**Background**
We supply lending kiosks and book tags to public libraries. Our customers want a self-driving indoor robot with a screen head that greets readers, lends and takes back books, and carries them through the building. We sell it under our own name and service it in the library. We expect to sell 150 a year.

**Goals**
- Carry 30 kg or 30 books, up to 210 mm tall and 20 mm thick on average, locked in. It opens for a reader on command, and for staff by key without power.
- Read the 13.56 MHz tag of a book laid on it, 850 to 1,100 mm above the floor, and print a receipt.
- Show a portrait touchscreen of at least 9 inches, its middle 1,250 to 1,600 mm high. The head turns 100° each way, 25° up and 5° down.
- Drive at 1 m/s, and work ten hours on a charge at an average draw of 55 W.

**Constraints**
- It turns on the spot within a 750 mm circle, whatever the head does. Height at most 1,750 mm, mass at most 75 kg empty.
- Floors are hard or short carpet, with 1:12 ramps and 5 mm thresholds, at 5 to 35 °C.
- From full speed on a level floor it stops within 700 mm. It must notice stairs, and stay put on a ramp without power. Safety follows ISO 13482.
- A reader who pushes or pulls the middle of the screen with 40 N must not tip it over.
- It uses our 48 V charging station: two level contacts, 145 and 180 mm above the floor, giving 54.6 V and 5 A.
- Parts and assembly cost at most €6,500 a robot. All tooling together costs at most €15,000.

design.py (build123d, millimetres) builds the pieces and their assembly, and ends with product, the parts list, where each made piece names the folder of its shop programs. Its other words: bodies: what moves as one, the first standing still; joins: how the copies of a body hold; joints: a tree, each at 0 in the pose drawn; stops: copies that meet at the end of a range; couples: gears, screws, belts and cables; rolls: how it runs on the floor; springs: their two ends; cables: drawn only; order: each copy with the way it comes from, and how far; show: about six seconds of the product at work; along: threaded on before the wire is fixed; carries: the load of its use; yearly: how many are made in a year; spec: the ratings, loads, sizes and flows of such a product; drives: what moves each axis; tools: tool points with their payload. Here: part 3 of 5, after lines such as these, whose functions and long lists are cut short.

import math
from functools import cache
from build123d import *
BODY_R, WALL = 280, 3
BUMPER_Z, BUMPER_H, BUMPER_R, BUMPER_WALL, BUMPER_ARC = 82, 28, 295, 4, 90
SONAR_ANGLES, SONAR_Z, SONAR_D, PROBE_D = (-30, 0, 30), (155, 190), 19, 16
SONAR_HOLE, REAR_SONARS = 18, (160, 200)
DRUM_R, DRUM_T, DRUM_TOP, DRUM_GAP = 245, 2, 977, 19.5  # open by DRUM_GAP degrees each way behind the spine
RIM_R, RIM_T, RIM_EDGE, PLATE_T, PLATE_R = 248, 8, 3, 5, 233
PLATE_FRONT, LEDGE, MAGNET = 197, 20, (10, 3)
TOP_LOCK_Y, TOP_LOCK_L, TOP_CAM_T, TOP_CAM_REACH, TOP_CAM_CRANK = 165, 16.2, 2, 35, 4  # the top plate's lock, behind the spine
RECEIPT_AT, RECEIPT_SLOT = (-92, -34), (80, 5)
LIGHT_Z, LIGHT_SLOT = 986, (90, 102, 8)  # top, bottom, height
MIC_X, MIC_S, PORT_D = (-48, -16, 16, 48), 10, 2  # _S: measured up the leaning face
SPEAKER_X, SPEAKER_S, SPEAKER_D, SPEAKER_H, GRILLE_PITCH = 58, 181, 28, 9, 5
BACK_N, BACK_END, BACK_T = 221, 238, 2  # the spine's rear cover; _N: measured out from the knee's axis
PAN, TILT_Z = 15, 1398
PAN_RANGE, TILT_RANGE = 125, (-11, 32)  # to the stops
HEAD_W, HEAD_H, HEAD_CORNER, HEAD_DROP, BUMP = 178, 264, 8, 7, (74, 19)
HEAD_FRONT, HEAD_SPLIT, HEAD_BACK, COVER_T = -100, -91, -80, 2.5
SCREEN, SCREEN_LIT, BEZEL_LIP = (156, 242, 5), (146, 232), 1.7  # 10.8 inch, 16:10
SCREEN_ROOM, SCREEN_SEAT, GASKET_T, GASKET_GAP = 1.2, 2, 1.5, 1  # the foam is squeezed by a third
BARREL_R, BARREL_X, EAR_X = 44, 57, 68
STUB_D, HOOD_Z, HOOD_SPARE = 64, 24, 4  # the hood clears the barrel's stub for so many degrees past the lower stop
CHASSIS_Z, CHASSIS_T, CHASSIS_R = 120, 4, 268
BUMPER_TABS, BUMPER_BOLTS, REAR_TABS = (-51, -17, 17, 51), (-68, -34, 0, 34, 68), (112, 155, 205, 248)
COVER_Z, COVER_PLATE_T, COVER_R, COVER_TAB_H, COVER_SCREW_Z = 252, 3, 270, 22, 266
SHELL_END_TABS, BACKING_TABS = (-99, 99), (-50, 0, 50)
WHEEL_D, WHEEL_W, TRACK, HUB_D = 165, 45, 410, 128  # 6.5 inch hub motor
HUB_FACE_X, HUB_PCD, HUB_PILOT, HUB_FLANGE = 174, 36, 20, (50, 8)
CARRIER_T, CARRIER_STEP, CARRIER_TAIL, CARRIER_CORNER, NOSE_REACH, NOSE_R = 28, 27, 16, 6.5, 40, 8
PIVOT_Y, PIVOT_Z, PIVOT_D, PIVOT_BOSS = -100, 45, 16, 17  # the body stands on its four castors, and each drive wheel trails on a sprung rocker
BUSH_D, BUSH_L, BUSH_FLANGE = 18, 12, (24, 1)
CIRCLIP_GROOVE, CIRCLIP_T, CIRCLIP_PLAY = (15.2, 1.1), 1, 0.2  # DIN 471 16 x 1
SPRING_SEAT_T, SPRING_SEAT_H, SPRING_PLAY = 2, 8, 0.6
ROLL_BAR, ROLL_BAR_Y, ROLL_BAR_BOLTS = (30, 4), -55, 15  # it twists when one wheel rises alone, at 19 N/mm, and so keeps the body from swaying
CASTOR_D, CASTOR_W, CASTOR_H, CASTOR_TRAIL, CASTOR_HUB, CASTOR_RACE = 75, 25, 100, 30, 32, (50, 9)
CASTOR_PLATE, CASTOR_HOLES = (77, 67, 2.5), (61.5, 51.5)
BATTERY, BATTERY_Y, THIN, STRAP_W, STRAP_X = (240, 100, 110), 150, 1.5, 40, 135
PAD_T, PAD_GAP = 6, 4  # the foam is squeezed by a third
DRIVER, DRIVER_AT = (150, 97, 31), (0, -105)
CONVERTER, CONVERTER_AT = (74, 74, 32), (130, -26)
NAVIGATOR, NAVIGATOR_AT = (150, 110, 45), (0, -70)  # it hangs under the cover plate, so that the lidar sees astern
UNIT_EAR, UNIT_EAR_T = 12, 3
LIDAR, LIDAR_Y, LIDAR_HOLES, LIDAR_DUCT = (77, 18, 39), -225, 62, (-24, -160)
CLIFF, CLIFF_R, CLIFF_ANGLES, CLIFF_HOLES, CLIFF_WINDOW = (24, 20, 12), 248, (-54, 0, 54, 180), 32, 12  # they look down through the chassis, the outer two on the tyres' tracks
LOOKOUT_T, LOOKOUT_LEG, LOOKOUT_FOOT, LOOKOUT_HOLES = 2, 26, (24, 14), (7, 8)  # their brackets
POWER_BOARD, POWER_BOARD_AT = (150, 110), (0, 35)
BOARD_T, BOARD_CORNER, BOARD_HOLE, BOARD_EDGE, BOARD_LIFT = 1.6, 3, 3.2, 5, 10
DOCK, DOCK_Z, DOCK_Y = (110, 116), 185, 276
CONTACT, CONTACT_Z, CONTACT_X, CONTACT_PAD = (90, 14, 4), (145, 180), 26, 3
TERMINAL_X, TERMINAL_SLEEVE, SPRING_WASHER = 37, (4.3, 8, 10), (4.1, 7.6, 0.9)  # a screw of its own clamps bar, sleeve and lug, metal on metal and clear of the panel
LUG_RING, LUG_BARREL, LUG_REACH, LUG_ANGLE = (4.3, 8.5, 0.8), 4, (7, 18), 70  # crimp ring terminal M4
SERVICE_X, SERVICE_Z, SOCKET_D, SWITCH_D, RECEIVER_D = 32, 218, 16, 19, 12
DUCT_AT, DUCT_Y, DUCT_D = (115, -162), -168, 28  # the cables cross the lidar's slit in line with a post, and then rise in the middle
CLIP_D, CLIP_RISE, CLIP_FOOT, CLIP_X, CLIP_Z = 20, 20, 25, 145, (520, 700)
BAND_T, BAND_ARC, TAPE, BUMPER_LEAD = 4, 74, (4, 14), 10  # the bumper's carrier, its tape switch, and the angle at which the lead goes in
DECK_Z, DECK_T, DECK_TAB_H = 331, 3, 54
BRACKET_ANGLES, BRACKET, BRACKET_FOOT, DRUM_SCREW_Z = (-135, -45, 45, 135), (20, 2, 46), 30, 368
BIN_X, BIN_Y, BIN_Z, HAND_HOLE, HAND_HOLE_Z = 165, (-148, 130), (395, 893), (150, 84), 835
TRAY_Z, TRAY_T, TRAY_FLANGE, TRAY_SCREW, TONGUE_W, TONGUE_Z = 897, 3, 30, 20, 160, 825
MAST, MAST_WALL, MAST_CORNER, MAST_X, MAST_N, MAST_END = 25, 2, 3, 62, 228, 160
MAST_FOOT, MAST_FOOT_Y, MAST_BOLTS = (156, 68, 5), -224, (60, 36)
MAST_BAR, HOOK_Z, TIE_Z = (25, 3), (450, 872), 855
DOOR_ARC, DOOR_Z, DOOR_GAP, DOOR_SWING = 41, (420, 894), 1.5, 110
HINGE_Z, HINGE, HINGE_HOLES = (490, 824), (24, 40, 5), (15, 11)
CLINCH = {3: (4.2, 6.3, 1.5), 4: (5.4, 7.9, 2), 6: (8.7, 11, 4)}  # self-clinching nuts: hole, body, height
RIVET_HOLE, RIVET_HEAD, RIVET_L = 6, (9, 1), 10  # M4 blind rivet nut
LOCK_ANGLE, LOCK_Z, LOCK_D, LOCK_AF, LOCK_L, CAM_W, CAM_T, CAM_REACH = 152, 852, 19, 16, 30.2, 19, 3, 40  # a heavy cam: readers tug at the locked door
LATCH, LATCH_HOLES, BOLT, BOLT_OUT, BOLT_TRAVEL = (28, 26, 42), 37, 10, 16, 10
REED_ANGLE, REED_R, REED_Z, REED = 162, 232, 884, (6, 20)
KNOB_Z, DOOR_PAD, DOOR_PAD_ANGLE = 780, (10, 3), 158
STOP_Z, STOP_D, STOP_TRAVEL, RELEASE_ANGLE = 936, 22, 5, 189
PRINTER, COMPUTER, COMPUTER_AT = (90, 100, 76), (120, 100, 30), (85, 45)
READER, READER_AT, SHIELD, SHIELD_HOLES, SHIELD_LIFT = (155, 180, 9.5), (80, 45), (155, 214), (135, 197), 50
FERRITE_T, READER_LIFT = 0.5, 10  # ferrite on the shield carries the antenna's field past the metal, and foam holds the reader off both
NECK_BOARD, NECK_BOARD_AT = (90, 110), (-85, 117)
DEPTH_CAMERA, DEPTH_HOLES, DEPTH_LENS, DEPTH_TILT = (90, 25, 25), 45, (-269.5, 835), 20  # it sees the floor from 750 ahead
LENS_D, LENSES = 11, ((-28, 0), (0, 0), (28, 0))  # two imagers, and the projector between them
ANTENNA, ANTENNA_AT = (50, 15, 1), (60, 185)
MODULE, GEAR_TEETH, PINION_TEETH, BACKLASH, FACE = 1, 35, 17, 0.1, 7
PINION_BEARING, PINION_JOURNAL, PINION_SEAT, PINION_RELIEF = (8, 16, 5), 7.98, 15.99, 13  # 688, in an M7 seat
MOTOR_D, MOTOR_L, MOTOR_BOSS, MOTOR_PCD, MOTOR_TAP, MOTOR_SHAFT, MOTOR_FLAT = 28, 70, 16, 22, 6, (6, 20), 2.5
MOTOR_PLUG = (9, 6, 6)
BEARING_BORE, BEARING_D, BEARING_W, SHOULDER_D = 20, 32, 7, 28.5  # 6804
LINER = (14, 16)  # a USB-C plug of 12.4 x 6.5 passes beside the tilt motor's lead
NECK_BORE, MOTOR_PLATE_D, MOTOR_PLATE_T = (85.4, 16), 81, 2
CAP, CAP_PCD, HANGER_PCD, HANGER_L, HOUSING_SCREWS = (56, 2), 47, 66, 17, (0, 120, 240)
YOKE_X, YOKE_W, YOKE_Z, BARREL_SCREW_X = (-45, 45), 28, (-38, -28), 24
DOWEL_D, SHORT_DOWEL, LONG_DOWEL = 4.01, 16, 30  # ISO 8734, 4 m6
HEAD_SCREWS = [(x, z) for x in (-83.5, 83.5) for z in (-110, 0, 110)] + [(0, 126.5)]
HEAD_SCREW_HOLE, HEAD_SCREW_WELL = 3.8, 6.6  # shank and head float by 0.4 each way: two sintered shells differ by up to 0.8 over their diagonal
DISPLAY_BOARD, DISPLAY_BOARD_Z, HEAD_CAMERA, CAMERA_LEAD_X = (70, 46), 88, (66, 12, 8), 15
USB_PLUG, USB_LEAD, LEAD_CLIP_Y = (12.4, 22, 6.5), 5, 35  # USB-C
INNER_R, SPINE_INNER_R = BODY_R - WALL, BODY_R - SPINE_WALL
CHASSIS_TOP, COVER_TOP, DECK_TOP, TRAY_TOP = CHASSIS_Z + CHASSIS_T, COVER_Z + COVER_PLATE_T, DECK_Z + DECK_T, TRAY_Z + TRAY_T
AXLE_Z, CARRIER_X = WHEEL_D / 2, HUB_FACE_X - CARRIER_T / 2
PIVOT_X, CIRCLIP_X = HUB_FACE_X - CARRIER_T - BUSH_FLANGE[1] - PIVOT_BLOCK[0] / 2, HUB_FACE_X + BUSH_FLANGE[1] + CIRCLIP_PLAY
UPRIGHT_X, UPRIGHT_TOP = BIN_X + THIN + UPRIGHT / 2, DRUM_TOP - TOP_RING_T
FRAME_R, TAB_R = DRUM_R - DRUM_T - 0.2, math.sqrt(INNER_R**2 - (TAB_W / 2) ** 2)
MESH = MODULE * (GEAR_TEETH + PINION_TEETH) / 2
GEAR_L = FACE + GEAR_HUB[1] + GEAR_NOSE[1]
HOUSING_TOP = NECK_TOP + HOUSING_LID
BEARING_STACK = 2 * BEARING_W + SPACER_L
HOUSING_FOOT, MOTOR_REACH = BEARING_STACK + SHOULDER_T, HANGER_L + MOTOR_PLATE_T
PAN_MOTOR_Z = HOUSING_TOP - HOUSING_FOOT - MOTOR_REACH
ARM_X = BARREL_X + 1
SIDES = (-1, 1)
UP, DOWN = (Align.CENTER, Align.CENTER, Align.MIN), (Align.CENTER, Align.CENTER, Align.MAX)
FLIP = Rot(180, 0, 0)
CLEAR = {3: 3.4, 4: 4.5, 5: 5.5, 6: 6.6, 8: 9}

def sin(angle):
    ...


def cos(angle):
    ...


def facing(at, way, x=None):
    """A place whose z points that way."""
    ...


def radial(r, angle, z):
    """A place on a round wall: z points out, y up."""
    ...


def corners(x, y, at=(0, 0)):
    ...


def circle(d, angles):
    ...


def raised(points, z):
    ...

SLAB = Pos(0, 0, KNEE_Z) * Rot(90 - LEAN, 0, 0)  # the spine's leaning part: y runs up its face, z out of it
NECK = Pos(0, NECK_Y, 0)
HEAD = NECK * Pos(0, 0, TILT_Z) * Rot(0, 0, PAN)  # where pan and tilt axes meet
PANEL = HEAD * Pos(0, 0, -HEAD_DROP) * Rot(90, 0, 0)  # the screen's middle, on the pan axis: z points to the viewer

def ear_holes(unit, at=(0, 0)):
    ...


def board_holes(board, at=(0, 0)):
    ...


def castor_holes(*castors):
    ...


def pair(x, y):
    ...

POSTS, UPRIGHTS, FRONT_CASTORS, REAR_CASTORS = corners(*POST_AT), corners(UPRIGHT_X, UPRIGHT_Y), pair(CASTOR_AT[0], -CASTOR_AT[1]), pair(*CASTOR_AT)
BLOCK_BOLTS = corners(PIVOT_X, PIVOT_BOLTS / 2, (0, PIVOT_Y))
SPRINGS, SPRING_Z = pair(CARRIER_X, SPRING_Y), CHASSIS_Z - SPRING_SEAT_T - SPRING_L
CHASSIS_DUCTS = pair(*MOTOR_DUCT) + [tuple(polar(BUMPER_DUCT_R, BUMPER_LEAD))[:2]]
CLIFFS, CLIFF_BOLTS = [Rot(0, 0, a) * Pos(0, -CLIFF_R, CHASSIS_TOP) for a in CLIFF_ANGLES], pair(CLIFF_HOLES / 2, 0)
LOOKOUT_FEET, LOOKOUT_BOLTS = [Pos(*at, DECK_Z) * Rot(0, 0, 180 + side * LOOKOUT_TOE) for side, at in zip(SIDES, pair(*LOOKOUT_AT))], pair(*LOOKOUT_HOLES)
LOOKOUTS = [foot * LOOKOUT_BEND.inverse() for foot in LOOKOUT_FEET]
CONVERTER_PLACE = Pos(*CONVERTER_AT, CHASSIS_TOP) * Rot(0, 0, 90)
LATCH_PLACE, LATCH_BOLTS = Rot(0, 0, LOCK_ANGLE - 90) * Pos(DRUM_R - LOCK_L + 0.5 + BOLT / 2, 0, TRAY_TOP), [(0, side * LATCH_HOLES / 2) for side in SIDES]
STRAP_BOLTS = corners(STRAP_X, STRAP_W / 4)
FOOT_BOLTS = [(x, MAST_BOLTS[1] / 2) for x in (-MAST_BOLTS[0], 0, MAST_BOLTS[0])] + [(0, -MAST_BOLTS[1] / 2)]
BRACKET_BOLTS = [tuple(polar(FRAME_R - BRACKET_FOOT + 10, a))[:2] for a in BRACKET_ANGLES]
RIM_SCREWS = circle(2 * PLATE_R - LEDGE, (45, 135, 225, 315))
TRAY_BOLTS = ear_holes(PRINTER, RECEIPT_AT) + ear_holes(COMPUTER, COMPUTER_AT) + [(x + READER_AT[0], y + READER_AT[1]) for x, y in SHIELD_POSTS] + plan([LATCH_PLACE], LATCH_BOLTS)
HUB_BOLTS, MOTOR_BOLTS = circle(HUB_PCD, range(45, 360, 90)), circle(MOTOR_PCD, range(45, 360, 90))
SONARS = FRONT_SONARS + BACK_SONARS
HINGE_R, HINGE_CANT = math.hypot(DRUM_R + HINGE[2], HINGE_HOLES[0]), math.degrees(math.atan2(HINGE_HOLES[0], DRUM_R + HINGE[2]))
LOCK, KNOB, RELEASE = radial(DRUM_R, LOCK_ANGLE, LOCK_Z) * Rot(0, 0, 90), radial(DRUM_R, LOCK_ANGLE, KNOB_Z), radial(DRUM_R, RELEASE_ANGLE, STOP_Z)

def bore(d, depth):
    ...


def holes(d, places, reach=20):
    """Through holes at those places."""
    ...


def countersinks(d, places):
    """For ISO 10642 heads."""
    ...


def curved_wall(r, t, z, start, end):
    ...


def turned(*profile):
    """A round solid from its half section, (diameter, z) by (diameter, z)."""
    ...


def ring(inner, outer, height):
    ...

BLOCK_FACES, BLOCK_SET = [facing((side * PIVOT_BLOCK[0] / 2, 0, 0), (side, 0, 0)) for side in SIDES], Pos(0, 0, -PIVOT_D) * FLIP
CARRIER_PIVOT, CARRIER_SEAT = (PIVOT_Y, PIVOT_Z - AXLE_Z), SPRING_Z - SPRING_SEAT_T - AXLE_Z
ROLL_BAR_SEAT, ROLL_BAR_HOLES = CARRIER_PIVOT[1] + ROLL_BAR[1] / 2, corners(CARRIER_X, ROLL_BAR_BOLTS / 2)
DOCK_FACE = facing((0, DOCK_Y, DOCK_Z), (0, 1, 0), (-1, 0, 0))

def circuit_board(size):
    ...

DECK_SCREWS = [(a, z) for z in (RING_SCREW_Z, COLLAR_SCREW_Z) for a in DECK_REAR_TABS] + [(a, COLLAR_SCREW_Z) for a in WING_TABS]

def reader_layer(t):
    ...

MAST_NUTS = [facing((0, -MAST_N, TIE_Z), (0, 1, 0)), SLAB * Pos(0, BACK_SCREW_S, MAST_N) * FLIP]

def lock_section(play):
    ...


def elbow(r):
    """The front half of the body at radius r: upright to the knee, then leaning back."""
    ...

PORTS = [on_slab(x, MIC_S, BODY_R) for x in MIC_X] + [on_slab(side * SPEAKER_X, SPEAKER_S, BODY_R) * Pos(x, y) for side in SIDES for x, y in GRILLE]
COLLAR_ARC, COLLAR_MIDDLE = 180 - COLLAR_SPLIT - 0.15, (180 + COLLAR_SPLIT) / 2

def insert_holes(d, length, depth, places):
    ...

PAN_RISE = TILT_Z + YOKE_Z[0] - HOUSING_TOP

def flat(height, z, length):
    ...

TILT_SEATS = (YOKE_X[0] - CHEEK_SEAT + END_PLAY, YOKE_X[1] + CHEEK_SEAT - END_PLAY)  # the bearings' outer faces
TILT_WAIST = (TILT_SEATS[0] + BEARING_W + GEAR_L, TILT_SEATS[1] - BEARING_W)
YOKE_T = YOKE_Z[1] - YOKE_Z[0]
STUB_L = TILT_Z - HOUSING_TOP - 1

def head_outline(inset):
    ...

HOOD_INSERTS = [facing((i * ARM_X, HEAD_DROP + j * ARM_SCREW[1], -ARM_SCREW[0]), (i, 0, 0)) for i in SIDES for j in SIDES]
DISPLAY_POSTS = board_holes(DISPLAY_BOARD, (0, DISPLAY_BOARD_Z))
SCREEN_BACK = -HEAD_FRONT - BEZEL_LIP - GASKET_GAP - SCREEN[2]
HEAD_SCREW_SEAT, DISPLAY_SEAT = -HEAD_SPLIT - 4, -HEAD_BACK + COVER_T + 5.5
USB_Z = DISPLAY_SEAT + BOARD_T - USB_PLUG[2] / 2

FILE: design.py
def make_head_shell():
    """z points to the viewer, from the tilt axis."""
    back, rim = -HEAD_BACK, -HEAD_SPLIT
    with BuildPart() as shell:
        extrude(Pos(0, 0, back) * head_outline(0), amount=rim - back)
        chamfer(shell.edges().group_by(Axis.Z)[0], 2)
        extrude(Pos(0, 0, back + COVER_T) * head_outline(COVER_T), amount=rim, mode=Mode.SUBTRACT)
        with Locations((0, HEAD_DROP, back)):  # a hood reaches back to the barrel
            Box(2 * ARM_X, 2 * HOOD_Z, back - 30, align=DOWN)
            Box(2 * ARM_X - 2 * COVER_T, 2 * HOOD_Z - 2 * COVER_T, back, align=DOWN, mode=Mode.SUBTRACT)
        holes(2 * BARREL_R + 2, [Pos(0, HEAD_DROP) * Rot(0, 90, 0)], HEAD_W)
        with Locations(Pos(0, HEAD_DROP) * Rot(90 + TILT_RANGE[0] - HOOD_SPARE, 0, 0)):
            Cylinder(STUB_D / 2 + 1, STUB_L, align=UP, mode=Mode.SUBTRACT)
        with Locations(*HOOD_INSERTS):
            Cylinder(5, 11, align=DOWN)
        insert_holes(4, 6, 9, HOOD_INSERTS)
        with BuildSketch(Plane.XY.offset(back + COVER_T)):  # ribs stiffen the back, clear of the screen
            with GridLocations(SCREEN[0] - 24, 0, 2, 1):
                Rectangle(2, HEAD_H - 2 * COVER_T + 1)
            with Locations((0, -35)):
                Rectangle(HEAD_W - 2 * COVER_T + 1, 2)
        extrude(amount=5)
        with BuildSketch(Plane.XY.offset(back + COVER_T)):  # this frame holds the screen by its rim, behind the gasket
            Rectangle(SCREEN[0] - 2, SCREEN[1] - 2)
            Rectangle(SCREEN[0] - 2 - 2 * SCREEN_SEAT, SCREEN[1] - 2 - 2 * SCREEN_SEAT, mode=Mode.SUBTRACT)
            with Locations((CAMERA_LEAD_X, SCREEN[1] / 2)):
                Rectangle(10, 20, mode=Mode.SUBTRACT)
        extrude(amount=SCREEN_BACK - back - COVER_T)
        with BuildSketch(Plane.XZ.offset(-LEAD_CLIP_Y)):  # the screen's lead snaps in here, so that tilting doesn't work its plug
            with Locations((0, back + 1)):
                Rectangle(USB_LEAD + 3.2, USB_Z + USB_LEAD / 2 - back, align=(Align.CENTER, Align.MIN))
            with Locations((0, USB_Z)):
                Circle(USB_LEAD / 2, mode=Mode.SUBTRACT)
                Rectangle(USB_LEAD - 0.8, USB_LEAD, align=(Align.CENTER, Align.MIN), mode=Mode.SUBTRACT)
        extrude(amount=3, both=True)
        with Locations(*raised(HEAD_SCREWS, back + COVER_T)):
            Cylinder(4.6, rim - back - COVER_T, align=UP)
        with Locations(*raised(HEAD_SCREWS, HEAD_SCREW_SEAT)):
            bore(HEAD_SCREW_WELL, 20)
        holes(HEAD_SCREW_HOLE, raised(HEAD_SCREWS, rim))
        with Locations(*raised(DISPLAY_POSTS, DISPLAY_SEAT)):
            Cylinder(4, DISPLAY_SEAT - back - 1, align=DOWN)
        insert_holes(3, 4, 5, raised(DISPLAY_POSTS, DISPLAY_SEAT))
        with BuildSketch(Plane.XY.offset(back)):
            with Locations((0, HEAD_DROP + 4)):
                SlotOverall(34, 16, rotation=90)
        extrude(amount=COVER_T, mode=Mode.SUBTRACT)
    return shell.part


HEAD_CAMERA_Y = HEAD_H / 2 + BUMP[1] / 2 - 1.5


def make_bezel():
    front, rim = -HEAD_FRONT, -HEAD_SPLIT
    with BuildPart() as bezel:
        extrude(Pos(0, 0, rim) * head_outline(0), amount=front - rim)
        chamfer(bezel.edges().group_by(Axis.Z)[-1], 1)
        extrude(Pos(0, 0, front - BEZEL_LIP) * head_outline(COVER_T), amount=-front, mode=Mode.SUBTRACT)
        with Locations(*raised(HEAD_SCREWS, rim)):
            Cylinder(4.2, front - rim - 1.2, align=UP)
        with BuildSketch(Plane.XY.offset(front - BEZEL_LIP)):  # this rib stiffens the lip round the screen
            Rectangle(SCREEN[0] + 2 * SCREEN_ROOM + 4, SCREEN[1] + 2 * SCREEN_ROOM + 4)
            Rectangle(SCREEN[0] + 2 * SCREEN_ROOM, SCREEN[1] + 2 * SCREEN_ROOM, mode=Mode.SUBTRACT)
        extrude(amount=-5)
        with BuildSketch(Plane.XY.offset(front)):
            RectangleRounded(*SCREEN_LIT, 2)
            with Locations((0, HEAD_CAMERA_Y)):
                SlotOverall(HEAD_CAMERA[0] - 6, HEAD_CAMERA[1] - 3)
        extrude(amount=-BEZEL_LIP, mode=Mode.SUBTRACT)
        insert_holes(3, 4, 6, [p * FLIP for p in raised(HEAD_SCREWS, rim)])
    return bezel.part


def make_screen_gasket():
    """Adhesive foam between the glass and the bezel's lip."""
    with BuildPart() as gasket:
        with BuildSketch():
            RectangleRounded(*SCREEN[:2], 2)
            RectangleRounded(SCREEN_LIT[0] + 1, SCREEN_LIT[1] + 1, 2, mode=Mode.SUBTRACT)
        extrude(amount=GASKET_T)
    return gasket.part


# ---- Standard parts
HEADS = {"ISO4762": {4: (7, 4), 5: (8.5, 5), 6: (10, 6), 8: (13, 8)}, "ISO7045": {4: (8, 3.1)}, "ISO7380": {3: (5.7, 1.65), 4: (7.6, 2.2), 5: (9.5, 2.75), 6: (10.5, 3.3), 8: (14, 4.4)}}


@cache
def make_screw(name):
    standard, size = name.split(" M")
    d, length = map(int, size.split("x"))
    head, high = HEADS.get(standard, {}).get(d, (2.24 * d, 0))
    top = {"ISO4762": [(d, 0), (head, 0), (head, 0.9 * high), (0.9 * head, high)], "ISO7380": [(d, 0), (head, 0), (head, 0.15 * high), (0.86 * head, 0.55 * high), (0.45 * head, high)],
           "ISO7045": [(d, 0), (head, 0), (head, 0.6 * high), (0.6 * head, high)], "ISO10642": [(d, -0.62 * d), (head, 0)], "ISO4026": [(d, 0)]}[standard]
    with BuildPart() as screw:
        add(turned((0, -length), (0.78 * d, -length), (d, 0.11 * d - length), *top, (0, high)))
        with BuildSketch(Plane.XY.offset(high)):
            RegularPolygon({"ISO4762": 0.4, "ISO4026": 0.25}.get(standard, 0.3) * d, 6, major_radius=False)
        extrude(amount=-0.35 * d, mode=Mode.SUBTRACT)
    return screw.part


def make_nut(d, flats, height):
    with BuildPart() as nut:
        with BuildSketch():
            RegularPolygon(flats / 2, 6, major_radius=False)
            Circle(d / 2, mode=Mode.SUBTRACT)
        extrude(amount=height)
    return nut.part


def make_insert(d, length):
    return turned((d, 0), (d + 1, 0), (d + 1, -length), (d, -length))


def make_clinch_nut(d):
    hole, body, height = CLINCH[d]
    return turned((d, -0.9), (hole, -0.9), (hole, 0), (body, 0), (body, height), (d, height))


def make_clinch_stud(d, length):
    """Its head lies flush in the sheet, at z = 0."""
    return turned((0, 0), (d, 0), (d, length - 0.6), (d - 1.2, length), (0, length))


def make_rivet_nut():
    """Without the collar that setting folds up behind the wall"""
    head, t = RIVET_HEAD
    return turned((4.7, t), (head, t), (head, 0), (RIVET_HOLE, 0), (RIVET_HOLE, -2), (5.9, -2), (5.9, -RIVET_L), (4, -RIVET_L), (4, -5.5), (4.7, -5.5))


def make_lock_nut(d, flats, height):
    """ISO 10511, with its nylon ring."""
    with BuildPart() as nut:
        add(make_nut(d, flats, 0.8 * d))
        add(turned((d, 0.8 * d), (0.94 * flats, 0.8 * d), (0.8 * flats, height), (d, height)))
    return nut.part


def make_ring_terminal():
    """Its lead leaves along +x."""
    (hole, d, t), (start, end) = LUG_RING, LUG_REACH
    with BuildPart() as lug:
        with BuildSketch():
            Circle(d / 2)
            Rectangle(start + 1, LUG_BARREL - 1, align=(Align.MIN, Align.CENTER))
            Circle(hole / 2, mode=Mode.SUBTRACT)
        extrude(amount=t)
        with BuildSketch(Plane.YZ.offset(start)):
            with Locations((0, (LUG_BARREL - t) / 2)):
                Circle(LUG_BARREL / 2)
        extrude(amount=end - start)
    return lug.part


def make_magnet():
    with BuildPart() as magnet:
        Cylinder(MAGNET[0] / 2, MAGNET[1], align=UP)
        chamfer(magnet.edges().filter_by(GeomType.CIRCLE), 0.2)
    return magnet.part


def make_cable_clip():
    """The cables run along y."""
    with BuildPart() as clip:
        Box(CLIP_FOOT, CLIP_FOOT, 1.5, align=UP)
        Box(4, 8, CLIP_RISE, align=UP)
        with Locations(Location((0, 0, CLIP_RISE), (90, 0, 0))):
            Cylinder(CLIP_D / 2 + 1.5, 8)
            Cylinder(CLIP_D / 2, 8, mode=Mode.SUBTRACT)
    return clip.part


def make_standoff(d, length, stud):
    with BuildPart() as standoff:
        add(make_nut(d, 1.5 * d + 1, length))
        Cylinder(d / 2, length - 8, align=UP)
        Cylinder(d / 2, stud, align=DOWN)
    return standoff.part


def make_inner_ring():
    return ring(BEARING_BORE, 23.8, BEARING_W)


def make_outer_ring():
    return ring(24.3, BEARING_D, BEARING_W)


def make_small_inner_ring():
    return ring(PINION_BEARING[0], 10.6, PINION_BEARING[2])


def make_small_outer_ring():
    return ring(11.1, *PINION_BEARING[1:])


def make_bush():
    (flange_d, t), tight = BUSH_FLANGE, BUSH_D + 0.04
    return turned((PIVOT_D, t), (flange_d, t), (flange_d, 0), (tight, 0), (tight, t + 0.8 - BUSH_L), (BUSH_D - 0.6, t - BUSH_L), (PIVOT_D, t - BUSH_L))


def make_circlip():
    inner, width, lug, gap = CIRCLIP_GROOVE[0] / 2, 2.2, 3.7, 3.3
    with BuildPart() as clip:
        with BuildSketch():
            with Locations((0, 0.2 * width)):
                Circle(inner + 0.8 * width)
            Rectangle(3 * gap, inner + lug, align=(Align.CENTER, Align.MAX))
            Circle(inner + lug, mode=Mode.INTERSECT)
            Circle(inner, mode=Mode.SUBTRACT)
            Rectangle(gap, 2 * inner, align=(Align.CENTER, Align.MAX), mode=Mode.SUBTRACT)
            with Locations(*pair(gap, -inner - 1.4)):
                Circle(0.85, mode=Mode.SUBTRACT)
        extrude(amount=CIRCLIP_T)
    return clip.part


def make_dowel(length):
    """Its leading end lies at z = 0."""
    return turned((0, 0), (DOWEL_D - 0.35, 0), (DOWEL_D, 0.6), (DOWEL_D, length - 0.3), (DOWEL_D - 0.6, length), (0, length))


def make_door_pad():
    d, t = DOOR_PAD
    return turned((0, 0), (d, 0), (0.84 * d, -t), (0, -t))


def make_grommet(d, wall, t=3):
    """For a hole of d in a sheet of t."""
    inner, lip = d - 2 * wall, d + min(wall, 3)
    return turned((inner, -2), (lip, -2), (lip, 0), (d, 0), (d, t), (lip, t), (lip, t + 2), (inner, t + 2))


LINER_END = PAN_MOTOR_Z - HOUSING_TOP - 2
LINER_L = round(PAN_RISE + YOKE_T - LINER_END + 0.5)


def make_cable_liner():
    """It keeps the head's cables off the motor plate, the pan shaft and the yoke."""
    return ring(*LINER, LINER_L)


# ---- Bought units
HUB_Z = TRACK / 2 - HUB_FACE_X - WHEEL_W / 2
HUB_CORE, HUB_BRAKE = (108, 19, 41), 76  # the stator's iron: diameter, from, to; and the brake that lies within it


def make_hub_stator():
    with BuildPart() as stator:
        add(turned((0, -4), (HUB_PILOT - 0.05, -4), (HUB_PILOT - 0.05, 0), (HUB_FLANGE[0], 0), HUB_FLANGE, (17, HUB_FLANGE[1]), (17, HUB_CORE[1]), HUB_CORE[:2], HUB_CORE[::2], (17, HUB_CORE[2]), (17, WHEEL_W), (0, WHEEL_W)))
        with Locations((0, 0, HUB_CORE[1] + 3)):
            add(ring(HUB_BRAKE, HUB_BRAKE + 4, HUB_CORE[2] - HUB_CORE[1]), mode=Mode.SUBTRACT)
        holes(6, HUB_BOLTS)
    return stator.part


def make_hub_rotor():
    out = HUB_Z + WHEEL_W
    with BuildPart() as rotor:
        add(turned((17.1, HUB_Z), (60, HUB_Z), (70, HUB_Z + 3), (HUB_D, HUB_Z + 3), (HUB_D, out - 2), (HUB_D - 10, out - 2), (HUB_D - 20, out - 5), (50, out - 5), (40, out), (0, out), (0, WHEEL_W + 0.1), (17.1, WHEEL_W + 0.1)))
        with Locations((0, 0, HUB_CORE[1] - 3)):
            Cylinder(HUB_CORE[0] / 2 + 0.5, HUB_CORE[2] - HUB_CORE[1] + 6, align=UP, mode=Mode.SUBTRACT)
        with Locations(*raised(circle(HUB_D - 16, range(0, 360, 60)), HUB_Z + 3)):
            Cylinder(3.5, 2, align=DOWN)
    return rotor.part


def make_tyre():
    with BuildPart() as tyre:
        with Locations((0, 0, HUB_Z)):
            add(ring(HUB_D, WHEEL_D, WHEEL_W))
        fillet([e for e in tyre.edges().filter_by(GeomType.CIRCLE) if e.radius > HUB_D / 2 + 1], 12)
    return tyre.part


CASTOR_AXLE, CASTOR_BOLT = Location((-CASTOR_TRAIL, 0, CASTOR_D / 2 - CASTOR_H), (90, 0, 0)), 8
CROWN_Z = -CASTOR_PLATE[2] - CASTOR_RACE[1]


def make_castor_plate():
    t, (race, high) = CASTOR_PLATE[2], CASTOR_RACE
    with BuildPart() as plate:
        with BuildSketch():
            RectangleRounded(*CASTOR_PLATE[:2], 2.5 * t)
        extrude(amount=-t)
        holes(8.2, castor_holes((0, 0)))
        add(turned((0, -t), (0.72 * race, -t), (0.92 * race, -t - 0.45 * high), (10, -t - 0.45 * high), (10, CROWN_Z - t - 0.2), (15, CROWN_Z - t - 0.2), (10, CROWN_Z - 2 * t), (0, CROWN_Z - 2 * t)))
    return plate.part


def make_castor_fork():
    t, (race, high) = CASTOR_PLATE[2], CASTOR_RACE
    with BuildPart() as fork:
        with BuildSketch(Plane.YZ):
            with Locations((0, CROWN_Z - CASTOR_H)):
                RectangleRounded(CASTOR_HUB + 2 * t, 2 * CASTOR_H, 2.5 * t)
                RectangleRounded(CASTOR_HUB, 2 * CASTOR_H - 2 * t, 1.5 * t, mode=Mode.SUBTRACT)
        extrude(amount=CASTOR_D, both=True)
        with BuildSketch(Plane.XZ):
            with Locations((-CASTOR_TRAIL, CASTOR_D / 2 - CASTOR_H)):
                Circle(1.3 * CASTOR_BOLT)
            with Locations((0, CROWN_Z - high / 2)):
                Rectangle(race, high)
            make_hull()
        extrude(amount=CASTOR_D, both=True, mode=Mode.INTERSECT)
        add(turned((0, CROWN_Z), (race, CROWN_Z), (0.92 * race, CROWN_Z + high / 2), (0, CROWN_Z + high / 2)))
        holes(10.2, [(0, 0, CROWN_Z)])
        with Locations(CASTOR_AXLE):
            Cylinder(CASTOR_BOLT / 2, CASTOR_HUB + 2 * t + 1.6 * CASTOR_BOLT)
        with Locations(*[CASTOR_AXLE * turn * Pos(0, 0, CASTOR_HUB / 2 + t) for turn in (Location(), FLIP)]):
            add(make_nut(CASTOR_BOLT - 1, 13, 5.2))
    return fork.part


def make_castor_wheel():
    with BuildPart() as wheel:
        with Locations(CASTOR_AXLE):
            Cylinder(CASTOR_D / 2, CASTOR_W)
        fillet(wheel.edges().filter_by(GeomType.CIRCLE), 4)
        with Locations(*[CASTOR_AXLE * Pos(0, 0, side * CASTOR_W / 2) for side in SIDES]):
            Cylinder(0.38 * CASTOR_D, 1.5, mode=Mode.SUBTRACT)
            Cylinder(0.33 * CASTOR_D, 0.6 * CASTOR_W, mode=Mode.SUBTRACT)
        with Locations(CASTOR_AXLE):
            Cylinder(CASTOR_BOLT + 1.2, CASTOR_HUB - 0.4)
        holes(CASTOR_BOLT + 0.2, [CASTOR_AXLE], 2 * CASTOR_HUB)
    return wheel.part


PLUG = (12, 10, 8)
FRONT, REAR, TOP = (0, -1, 0), (0, 1, 0), (0, 0, 1)
UNIT_PLUGS = {
    BATTERY: [((x, -BATTERY[1] / 2, 60), FRONT) for x in (-85, 12)],
    DRIVER: [((x, DRIVER[1] / 2, 22), REAR) for x in (-62, 62)] + [((x, 36, DRIVER[2]), TOP) for x in (-17, 2)],
    CONVERTER: [((x, 28, CONVERTER[2]), TOP) for x in (-28, -9, 9)],
    NAVIGATOR: [((x, -NAVIGATOR[1] / 2, 15), FRONT) for x in range(-48, 49, 24)],
    COMPUTER: [((x, -COMPUTER[1] / 2, 15), FRONT) for x in range(-48, 49, 16)] + [((x, COMPUTER[1] / 2, 15), REAR) for x in (-45, -25, 20)],
    PRINTER: [((x, PRINTER[1] / 2, 40), REAR) for x in (25, -5)],
}


def cased_unit(size, fins=0, ears=True):
    """A case with its mounting ears, cooling fins, and keyed plugs in their sockets."""
    with BuildPart() as unit:
        with BuildSketch():
            RectangleRounded(*size[:2], 4)
        extrude(amount=size[2])
        if fins:
            with Locations((0, -8, size[2])), GridLocations((size[0] - 24) / (fins - 1), 0, fins, 1):
                Box(4, size[1] - 36, 6, align=DOWN, mode=Mode.SUBTRACT)
        if ears:
            Box(size[0] + 2 * UNIT_EAR, size[1] - 8, UNIT_EAR_T, align=UP)
            holes(CLEAR[4], ear_holes(size))
        with Locations(*[facing(at, way, (1, 0, 0)) for at, way in UNIT_PLUGS[size]]):
            Box(*PLUG, align=UP)
    return unit.part


def make_printer():
    with BuildPart() as printer:
        add(cased_unit(PRINTER))
        with Locations((0, 0, PRINTER[2])):
            Box(RECEIPT_SLOT[0] + 4, 12, DRUM_TOP + 2 - TRAY_TOP - PRINTER[2], align=UP)
            Box(RECEIPT_SLOT[0] - 2, 3, 20, mode=Mode.SUBTRACT)
    return printer.part

def make_lidar():
    width, foot, height = LIDAR
    with BuildPart() as lidar:
        with BuildSketch():
            RectangleRounded(width, width, 8)
        extrude(amount=foot)
        Cylinder(width / 2 - 3, height, align=UP)
        fillet(lidar.edges().group_by(Axis.Z)[-1], 4)
        with Locations(*[p * FLIP for p in raised(corners(LIDAR_HOLES / 2, LIDAR_HOLES / 2), 0)]):
            bore(3, 7)
    return lidar.part


def make_cliff_sensor():
    """Its lens looks down from z = 0."""
    with BuildPart() as sensor:
        Box(*CLIFF, align=UP)
        with BuildSketch():
            RectangleRounded(CLIFF_HOLES + 8, 10, 3)
        extrude(amount=UNIT_EAR_T)
        Cylinder(CLIFF_WINDOW / 2 - 1, CHASSIS_T - 1, align=DOWN)
        holes(CLEAR[3], CLIFF_BOLTS)
    return sensor.part


def make_dock_receiver():
    return turned((0, 4), (7, 4), (10, 2), (RECEIVER_D + 3, 1.5), (RECEIVER_D + 3, 0), (RECEIVER_D, 0), (RECEIVER_D, -14), (8, -14), (8, -20), (0, -20))


def make_antenna():
    with BuildPart() as antenna:
        Box(*ANTENNA, align=UP)
    return antenna.part


def make_sonar_probe():
    return turned((0, 0.8), (PROBE_D - 1, 0.8), (PROBE_D, 0.3), (PROBE_D, -14), (12, -18), (0, -18))


def make_sonar_sleeve():
    """Its lip snaps out through the shell."""
    return turned((PROBE_D, 0.7), (SONAR_HOLE - 0.4, 0.7), (SONAR_D, 0.2), (SONAR_D, 0), (SONAR_HOLE, 0), (SONAR_HOLE, -3.3), (SONAR_D + 3, -3.3), (SONAR_D + 3, -5), (PROBE_D, -8))


def make_tape_switch():
    return curved_wall(BODY_R + BAND_T + TAPE[0], TAPE[0], (BUMPER_Z - TAPE[1] / 2, BUMPER_Z + TAPE[1] / 2), 1 - BAND_ARC, BAND_ARC - 1)


def make_charge_socket():
    return turned((0, -4), (12, -4), (12, 5), (SOCKET_D - 1, 5), (SOCKET_D - 1, 1.5), (SOCKET_D + 4, 1.5), (SOCKET_D + 4, 0), (SOCKET_D, 0), (SOCKET_D, -10), (11, -10), (11, -16), (0, -16))


def make_main_switch():
    return turned((0, 4), (14, 4), (15, 2), (SWITCH_D + 3, 1.5), (SWITCH_D + 3, 0), (SWITCH_D, 0), (SWITCH_D, -12), (16, -12), (16, -26), (0, -26))


def make_stop_body():
    return turned((0, 5), (18.3, 5), (18.3, 11), (28, 11), (29.5, 10), (29.5, 0), (STOP_D, 0), (STOP_D, -13), (0, -13))


def make_stop_head():
    with BuildPart() as head:
        add(turned((0, 5 + STOP_TRAVEL), (18, 5 + STOP_TRAVEL), (18, 20), (40, 20), (40, 39), (0, 39)))
        fillet(head.edges().group_by(Axis.Z)[-1], 9)
    return head.part


def make_stop_contacts():
    with BuildPart() as contacts:
        with Locations((0, 0, -13)):
            Box(29.5, 29.5, 6, align=DOWN)
            with GridLocations(9.9, 0, 3, 1):
                Box(9.7, 38, 34, align=DOWN)
    return contacts.part


def hinge_leaf(side):
    """The pin runs along y; the leaf on +x has the outer knuckles, the pin and the heel that stops the other."""
    reach, length, t = HINGE
    knuckle = length / 3
    with BuildPart() as leaf:
        with Locations((side * (reach + t) / 2, 0, 0)):
            Box(reach - t, length, t, align=DOWN)
        with Locations(*([(0, j * knuckle, 0) for j in SIDES] if side > 0 else [(0, 0, 0)])):
            Cylinder(t - 0.3, knuckle - 0.1, rotation=(90, 0, 0))
            with Locations((side * t / 2, 0, 0)):
                Box(t + 1, knuckle - 0.1, t - 1, align=DOWN)
        if side > 0:
            heel = 180 - DOOR_SWING + 2 * HINGE_CANT
            Cylinder(2, length, rotation=(90, 0, 0))
            with BuildSketch(Plane.XZ):
                Polygon((t, 0), (t + 4.5, 0), (t + 4.5, t + 1), ((t + 5) * cos(heel), (t + 5) * sin(heel)), (t * cos(heel), t * sin(heel)), (t, t - 1), align=None)
            extrude(amount=length / 2, both=True)
        else:
            holes(4.06, [Rot(90, 0, 0)], length)
        screws = [(side * HINGE_HOLES[0], j * HINGE_HOLES[1]) for j in SIDES]
        holes(CLEAR[4], screws)
        countersinks(4, screws)
    return leaf.part


def make_lock_barrel(length):
    with BuildPart() as barrel:
        extrude(lock_section(0), amount=0.2 - length)
        Cone(11.5, 10, 2.5, align=UP)
        holes(13.1, [(0, 0)], 3 * length)
    return barrel.part


def make_lock_plug(length, cam_t):
    with BuildPart() as plug:
        add(turned((0, 2.5), (13, 2.5), (13, -length), (0, -length)))
        with Locations((0, 0, -length)):
            Box(7, 7, cam_t - 0.2, align=DOWN)
        with Locations(Pos(0, 0, -length - cam_t) * FLIP):
            bore(4, 8)
        with Locations((0, 0, 2.5)):
            Box(2, 7.5, 20, mode=Mode.SUBTRACT)
    return plug.part


def make_lock_cam():
    """It stands up behind the latch's bolt; the key turns it aside, to open the door without power."""
    with BuildPart() as cam:
        with BuildSketch(Plane.XY.offset(-LOCK_L)):
            with Locations((CAM_REACH, 0)):
                RectangleRounded(CAM_REACH + 9, CAM_W, 3, align=(Align.MAX, Align.CENTER))
            Rectangle(7.1, 7.1, mode=Mode.SUBTRACT)
        extrude(amount=-CAM_T)
    return cam.part


def make_top_cam():
    """Its root lies under z = 0; its tip is cranked up, to lie under the top ring."""
    with BuildPart() as cam:
        with BuildSketch(Plane.XZ):
            upper = [(-9, 0), (12, 0), (12 + 2 * TOP_CAM_CRANK, TOP_CAM_CRANK), (TOP_CAM_REACH, TOP_CAM_CRANK)]
            Polygon(*[(x, z - TOP_CAM_T) for x, z in upper], *upper[::-1], align=None)
        extrude(amount=8, both=True)
        fillet(cam.edges().filter_by(Axis.Z), 3)
        Box(7.1, 7.1, 3 * TOP_CAM_T, mode=Mode.SUBTRACT)
    return cam.part


def make_latch_body():
    """It stands on z = 0; +x points to the door."""
    with BuildPart() as body:
        Box(*LATCH, align=UP)
        Box(LATCH[0] - 8, LATCH_HOLES + 11, UNIT_EAR_T, align=UP)
        Box(BOLT + 0.2, BOLT + 0.2, BOLT_OUT + BOLT_TRAVEL, align=UP, mode=Mode.SUBTRACT)
        holes(CLEAR[4], LATCH_BOLTS)
    return body.part


def make_latch_bolt():
    """Its spring holds it down; the closing door's cam lifts it by the bevel."""
    with BuildPart() as bolt:
        Box(BOLT, BOLT, 2 * BOLT_OUT)
        chamfer(bolt.edges().group_by(Axis.Z)[0].sort_by(Axis.X)[-1], BOLT - 1)
    return bolt.part


def make_reed_switch():
    d, length = REED
    return turned((0, 2), (d + 2, 2), (d + 2, 0), (d, 0), (d, -length), (0, -length))


def make_knob():
    with BuildPart() as knob:
        add(turned((0, 0), (12, 0), (10, 10), (24, 15), (24, 21), (0, 21)))
        fillet(knob.edges().group_by(Axis.Z)[-1], 3)
        with Locations(FLIP):
            bore(4, 10)
    return knob.part


def make_depth_camera():
    """Its back lies at z = 0."""
    with BuildPart() as camera:
        with BuildSketch():
            SlotOverall(*DEPTH_CAMERA[:2])
        extrude(amount=DEPTH_CAMERA[2])
        with Locations(*[Pos(side * DEPTH_HOLES / 2, 0) * FLIP for side in SIDES]):
            bore(3, 7)
        with Locations(*raised(LENSES, DEPTH_CAMERA[2])):
            bore(LENS_D, 1)
    return camera.part


def make_light_bar():
    with BuildPart() as bar:
        with BuildSketch(Plane.XZ):
            with Locations((0, LIGHT_Z)):
                Rectangle(LIGHT_SLOT[0] - 8, LIGHT_SLOT[2] + 2)
        extrude(amount=BODY_R)
        add(elbow(SPINE_INNER_R - 1.6), mode=Mode.INTERSECT)
        add(elbow(SPINE_INNER_R - 7), mode=Mode.SUBTRACT)
    return bar.part


def make_microphones():
    with BuildPart() as bar:
        with Locations(SLAB * Pos(0, MIC_S, SPINE_INNER_R - 10)):
            Box(2 * MIC_X[-1] + 12, 11, 20, align=UP)
        add(elbow(SPINE_INNER_R), mode=Mode.INTERSECT)
        holes(7, PORTS[: len(MIC_X)], 9)  # a capsule lies behind each port
    return bar.part


def make_speaker():
    return turned((0, -2), (10, -2.5), (SPEAKER_D - 5, -0.5), (SPEAKER_D - 4, 0), (SPEAKER_D, 0), (SPEAKER_D, -3), (18, -6), (18, -SPEAKER_H), (0, -SPEAKER_H))


def make_reader():
    return reader_layer(READER[2])


def make_ferrite_sheet():
    return reader_layer(FERRITE_T)


def make_gear_motor():
    with BuildPart() as motor:
        add(turned((MOTOR_SHAFT[0] + 0.1, 2), (MOTOR_BOSS - 0.05, 2), (MOTOR_BOSS - 0.05, 0), (MOTOR_D, 0), (MOTOR_D, -33), (MOTOR_D - 1, -33), (MOTOR_D - 1, -63), (MOTOR_D - 3, -63), (MOTOR_D - 3, -MOTOR_L),
                   (0, -MOTOR_L), (0, -8.1), (MOTOR_SHAFT[0] + 0.1, -8.1)))
        with Locations((0, 2 - MOTOR_D / 2, 1 - MOTOR_L)):  # its lead ends in this keyed plug
            Box(*MOTOR_PLUG, align=(Align.CENTER, Align.MAX, Align.MIN))
        with Locations(*MOTOR_BOLTS):
            bore(3, MOTOR_TAP)
    return motor.part


def make_motor_shaft():
    with BuildPart() as shaft:
        with Locations((0, 0, -8)):
            Cylinder(MOTOR_SHAFT[0] / 2 - 0.01, MOTOR_SHAFT[1] + 8, align=UP)
        flat(MOTOR_FLAT, MOTOR_SHAFT[1], 24)
    return shaft.part


def make_screen():
    with BuildPart() as screen:
        Box(*SCREEN, align=UP)
    return screen.part


def make_display_board():
    """Its parts face away from the screen; the lead's plug is in its socket."""
    with BuildPart() as board:
        add(circuit_board(DISPLAY_BOARD))
        with Locations((0, 0), (0, 6 - DISPLAY_BOARD[1] / 2)):
            Box(14, 12, 3.2, align=DOWN)
        with Locations((0, -DISPLAY_BOARD[1] / 2, BOARD_T)):
            Box(*USB_PLUG, align=(Align.CENTER, Align.MAX, Align.MAX))
    return board.part


def make_head_camera():
    with BuildPart() as camera:
        Box(*HEAD_CAMERA, align=DOWN)
        with BuildSketch():
            SlotOverall(HEAD_CAMERA[0] - 6.5, HEAD_CAMERA[1] - 3.5)
        extrude(amount=BEZEL_LIP - 0.4)
        with Locations(*raised([(-20, 0), (0, 0), (20, 0)], BEZEL_LIP)):
            bore(6, 1)
    return camera.part


# ---- Where each copy stands
def hanging(points, z):
    return [p * FLIP for p in raised(points, z)]


def within(frames, points, z=0):
    return [frame * p for frame in frames for p in raised(points, z)]


HERE = [Location()]
HUBS = [facing((side * HUB_FACE_X, 0, AXLE_Z), (side, 0, 0), (0, side, 0)) for side in SIDES]
CARRIERS = [facing((side * CARRIER_X + CARRIER_T / 2, 0, AXLE_Z), (1, 0, 0), REAR) for side in SIDES]
PIVOT, PIVOT_BLOCKS = facing((0, PIVOT_Y, PIVOT_Z), (1, 0, 0)), raised(pair(PIVOT_X, PIVOT_Y), PIVOT_Z)
SPRING_SEATS, ROLL_BAR_PLACE = raised(SPRINGS, SPRING_Z - SPRING_SEAT_T) + hanging(SPRINGS, CHASSIS_Z), Pos(0, ROLL_BAR_Y, PIVOT_Z)
CASTORS = raised(FRONT_CASTORS + REAR_CASTORS, CASTOR_H)
SWIVELS = [p * Rot(0, 0, -90) for p in CASTORS]
TRAY = Pos(0, BATTERY_Y, CHASSIS_TOP)
BATTERY_TOP = CHASSIS_TOP + THIN + BATTERY[2]
UNITS = {BATTERY: TRAY * Pos(0, 0, THIN), DRIVER: Pos(*DRIVER_AT, CHASSIS_TOP), CONVERTER: CONVERTER_PLACE, NAVIGATOR: Pos(*NAVIGATOR_AT, COVER_Z) * Rot(0, 180, 0),
         COMPUTER: Pos(*COMPUTER_AT, TRAY_TOP), PRINTER: Pos(*RECEIPT_AT, TRAY_TOP)}
POWER_BOARD_PLACE, NECK_BOARD_PLACE = Pos(*POWER_BOARD_AT, CHASSIS_TOP + BOARD_LIFT), Pos(*NECK_BOARD_AT, TRAY_TOP + BOARD_LIFT)
CONTACTS = [DOCK_FACE * Pos(0, z - DOCK_Z, CONTACT_PAD) for z in CONTACT_Z]
CONTACT_BOLTS = [(side * CONTACT_X, 0) for side in SIDES]
CONTACT_SEATS, LUGS = [p * FLIP for p in within(CONTACTS, CONTACT_BOLTS, -CONTACT_PAD - WALL)], [p * Pos(TERMINAL_X, 0, -TERMINAL_SLEEVE[2]) * Rot(0, 0, LUG_ANGLE) * FLIP for p in CONTACTS]
SOCKET, RECEIVER, SWITCH = (DOCK_FACE * Pos(x, SERVICE_Z - DOCK_Z) for x in (-SERVICE_X, 0, SERVICE_X))
STOP, TOP_LOCK = radial(DRUM_R, 180, STOP_Z), Pos(0, TOP_LOCK_Y, DRUM_TOP + RIM_T) * Rot(0, 0, 90)
SHIELD_PLACE = Pos(*READER_AT, TRAY_TOP + SHIELD_LIFT)
READER_PLACE = SHIELD_PLACE * Pos(0, 0, THIN + FERRITE_T + READER_LIFT)
HOOKS = [facing((0, -MAST_N - MAST, z), FRONT, (1, 0, 0)) for z in HOOK_Z]
ANTENNAS = within([SLAB], pair(*ANTENNA_AT), BACK_N + BACK_T)
DOOR_R = DRUM_R - DRUM_T - 0.05  # where flat things sit on the door's inside
COLLARS = [Rot(0, 0, -side * COLLAR_MIDDLE) for side in SIDES]
BRACKETS = [Rot(0, 0, a - 90) * Pos(FRAME_R, 0, DECK_TOP) for a in BRACKET_ANGLES]
BUMPER_SEATS = [radial(INNER_R - 0.04, a, BUMPER_Z) * FLIP for a in BUMPER_BOLTS]
HOUSING = NECK * Pos(0, 0, HOUSING_TOP) * Rot(0, 0, 90)
PAN_SHAFT = HOUSING * Rot(0, 0, PAN)
MOTOR_PLATE = NECK * Pos(0, 0, PAN_MOTOR_Z) * Rot(0, 0, 90)
YOKE = HEAD * Pos(0, 0, YOKE_Z[0])
TILT_SHAFT = HEAD * facing((0, 0, 0), (1, 0, 0), FRONT)
CHEEKS = [HEAD * facing((x, 0, 0), (-side, 0, 0), (0, -side, 0)) for x, side in zip(YOKE_X, SIDES)]
ARMS = [HEAD * facing((side * ARM_X, 0, 0), (side, 0, 0), FRONT) for side in SIDES]
TILT_PLATE = CHEEKS[0] * Pos(0, 0, HANGER_L)
MOTORS = [MOTOR_PLATE * Pos(-MESH, 0), TILT_PLATE * Pos(MESH, 0, MOTOR_PLATE_T) * Rot(0, 180, 0)]
PINION_BEARINGS = [p * Pos(0, 0, MOTOR_REACH) for p in MOTORS]
MOTOR_SHAFTS = [MOTORS[0] * Rot(0, 0, -PAN * GEAR_TEETH / PINION_TEETH), MOTORS[1] * Rot(0, 0, PINION_TEETH // 2 * 360 / PINION_TEETH)]
GEARS = [PAN_SHAFT * Pos(0, 0, -BEARING_STACK - GEAR_L), TILT_SHAFT * Pos(0, 0, TILT_WAIST[0]) * FLIP]
BEARINGS = [HOUSING * Pos(0, 0, z) for z in (-BEARING_STACK, -BEARING_W)] + [TILT_SHAFT * Pos(0, 0, z) for z in (TILT_SEATS[0], TILT_WAIST[1])]

PLACES = {
    "Chassis plate": [Pos(0, 0, CHASSIS_Z)], "Cover plate": [Pos(0, 0, COVER_Z)], "Base post": raised(POSTS, CHASSIS_TOP), "Slit post": raised(POSTS, COVER_TOP),
    "Castor plate": CASTORS, "Castor fork": SWIVELS, "Castor wheel": SWIVELS, "Castor spacer": CASTORS,
    "Castor nut": raised(castor_holes(*FRONT_CASTORS), CHASSIS_TOP) + hanging(castor_holes(*REAR_CASTORS), CASTOR_H - CASTOR_PLATE[2]),
    "Castor bolt": hanging(castor_holes(*FRONT_CASTORS), CASTOR_H - CASTOR_PLATE[2]), "Castor stud": hanging(castor_holes(*REAR_CASTORS), CHASSIS_TOP),
    "Cover nut": raised(ear_holes(NAVIGATOR, NAVIGATOR_AT), COVER_TOP) + [radial(TAB_R - COVER_PLATE_T, a, COVER_SCREW_Z) * FLIP for a in SHELL_END_TABS + REAR_TABS],
    "Cable clip": hanging(pair(CLIP_X, BATTERY_Y), COVER_Z) + [facing((0, BIN_Y[0], z), FRONT, (1, 0, 0)) for z in CLIP_Z],
    "Post screw": hanging(POSTS, CHASSIS_Z) + raised(POSTS, DECK_TOP), "Pivot block": PIVOT_BLOCKS, "Block screw": raised(BLOCK_BOLTS, CHASSIS_TOP),
    "Rocker axle": [PIVOT], "Axle screw": [p * BLOCK_SET for p in PIVOT_BLOCKS], "Circlip": [PIVOT * turn * Pos(0, 0, CIRCLIP_X) for turn in (FLIP, Location())],
    "Bush": [p * Pos(*CARRIER_PIVOT) * face for p in CARRIERS for face in (Location(), Pos(0, 0, -CARRIER_T) * FLIP)],
    "Rocker spring": raised(SPRINGS, SPRING_Z), "Spring seat": SPRING_SEATS, "Seat screw": [p * Pos(0, 0, SPRING_SEAT_H) for p in SPRING_SEATS],
    "Anti-roll bar": [ROLL_BAR_PLACE], "Rocker screw": [p * FLIP for p in within([ROLL_BAR_PLACE], ROLL_BAR_HOLES, -ROLL_BAR[1] / 2)],
    "Rocker pad": hanging(pair(CARRIER_X, PIVOT_Y - NOSE_REACH) + pair(CARRIER_X, 0), CHASSIS_Z),
    "Wheel carrier": CARRIERS, "Hub stator": HUBS, "Hub rotor": HUBS, "Tyre": HUBS, "Hub screw": [p * FLIP for p in within(HUBS, HUB_BOLTS, -CARRIER_T)],
    "Cliff sensor": CLIFFS + LOOKOUTS, "Cliff screw": within(CLIFFS + LOOKOUTS, CLIFF_BOLTS, UNIT_EAR_T) + [p * FLIP for p in within(LOOKOUT_FEET, LOOKOUT_BOLTS, -LOOKOUT_T)],
    "Cliff bracket": LOOKOUTS, "Chassis grommet": raised(CHASSIS_DUCTS, CHASSIS_Z),
    "Battery tray": [TRAY], "Battery": [UNITS[BATTERY]], "Battery pad": [Pos(0, BATTERY_Y, BATTERY_TOP + PAD_GAP - PAD_T)], "Battery strap": [Pos(0, BATTERY_Y, BATTERY_TOP + PAD_GAP)], "Strap screw": within([TRAY], STRAP_BOLTS, 2 * THIN),
    "Wheel driver": [UNITS[DRIVER]], "Converter": [UNITS[CONVERTER]], "Navigation computer": [UNITS[NAVIGATOR]], "Interface computer": [UNITS[COMPUTER]], "Printer": [UNITS[PRINTER]],
    "Unit screw": [p for unit in (DRIVER, CONVERTER, NAVIGATOR, COMPUTER, PRINTER) for p in within([UNITS[unit]], ear_holes(unit), UNIT_EAR_T)],
    "Power board": [POWER_BOARD_PLACE], "Neck board": [NECK_BOARD_PLACE],
    "Board standoff": within([POWER_BOARD_PLACE], board_holes(POWER_BOARD), -BOARD_LIFT) + within([NECK_BOARD_PLACE], board_holes(NECK_BOARD), -BOARD_LIFT),
    "Board screw": within([POWER_BOARD_PLACE], board_holes(POWER_BOARD), BOARD_T) + within([NECK_BOARD_PLACE], board_holes(NECK_BOARD), BOARD_T) + within([PANEL], DISPLAY_POSTS, DISPLAY_SEAT + BOARD_T),
    "Lidar": [Pos(0, LIDAR_Y, COVER_TOP)], "Lidar screw": hanging(corners(LIDAR_HOLES / 2, LIDAR_HOLES / 2, (0, LIDAR_Y)), COVER_Z),
    "Grommet": [Pos(*DUCT_AT, COVER_Z), Pos(*DUCT_AT, DECK_Z), Pos(0, DUCT_Y, TRAY_Z)], "Small grommet": [Pos(*LIDAR_DUCT, COVER_Z)],
    "Front shell": HERE, "Rear shell": HERE, "Slit ring": HERE, "Sonar probe": SONARS, "Sonar sleeve": SONARS,
    "Shell screw": [radial(BODY_R, a, z) for a in SHELL_END_TABS + REAR_TABS for z in (BUMPER_Z, COVER_SCREW_Z)] + [radial(BODY_R, a, z) for a, z in DECK_SCREWS],
    "Bumper carrier": HERE, "Tape switch": HERE, "Bumper": HERE, "Bumper screw": [radial(BODY_R + BAND_T, a, BUMPER_Z) for a in BUMPER_BOLTS],
    "Bumper washer": BUMPER_SEATS, "Bumper nut": [p * Pos(0, 0, 0.8) for p in BUMPER_SEATS],
    "Dock panel": [DOCK_FACE], "Dock contact": CONTACTS, "Contact screw": within(CONTACTS, CONTACT_BOLTS, CONTACT[2]), "Contact washer": CONTACT_SEATS, "Contact nut": [p * Pos(0, 0, 0.5) for p in CONTACT_SEATS],
    "Terminal screw": [p * Pos(TERMINAL_X, 0, CONTACT[2]) for p in CONTACTS], "Terminal sleeve": [p * Pos(TERMINAL_X, 0) * FLIP for p in CONTACTS], "Ring terminal": LUGS,
    "Terminal washer": [p * Pos(0, 0, LUG_RING[2]) for p in LUGS], "Terminal nut": [p * Pos(0, 0, LUG_RING[2] + SPRING_WASHER[2]) for p in LUGS],
    "Charge socket": [SOCKET], "Socket nut": [SOCKET * Pos(0, 0, -WALL) * FLIP], "Main switch": [SWITCH], "Switch nut": [SWITCH * Pos(0, 0, -WALL) * FLIP, RELEASE * Pos(0, 0, -DRUM_T - 0.35) * FLIP],
    "Dock receiver": [RECEIVER], "Receiver nut": [RECEIVER * Pos(0, 0, -WALL) * FLIP], "Release button": [RELEASE],
    "Upper deck": [Pos(0, 0, DECK_Z)], "Upright": raised(UPRIGHTS, DECK_TOP), "Upright screw": hanging(UPRIGHTS, DECK_Z),
    "Deck nut": hanging(BRACKET_BOLTS, DECK_Z) + [radial(TAB_R - DECK_T, a, z) * FLIP for a, z in DECK_SCREWS],
    "Foot nut": [p * FLIP for p in within([Pos(0, MAST_FOOT_Y, DECK_Z)], FOOT_BOLTS)], "Mast nut": [Pos(side * MAST_X, 0, 0) * p for side in SIDES for p in MAST_NUTS],
    "Bracket nut": [radial(FRAME_R - BRACKET[1], a, DRUM_SCREW_Z) * FLIP for a in BRACKET_ANGLES],
    "Unit nut": hanging(TRAY_BOLTS, TRAY_Z), "Board nut": hanging(board_holes(NECK_BOARD, NECK_BOARD_AT), TRAY_Z), "Rim nut": hanging(RIM_SCREWS, UPRIGHT_TOP),
    "Drum bracket": BRACKETS, "Bracket screw": raised(BRACKET_BOLTS, DECK_TOP + BRACKET[1]) + [radial(DRUM_R, a, DRUM_SCREW_Z) for a in BRACKET_ANGLES],
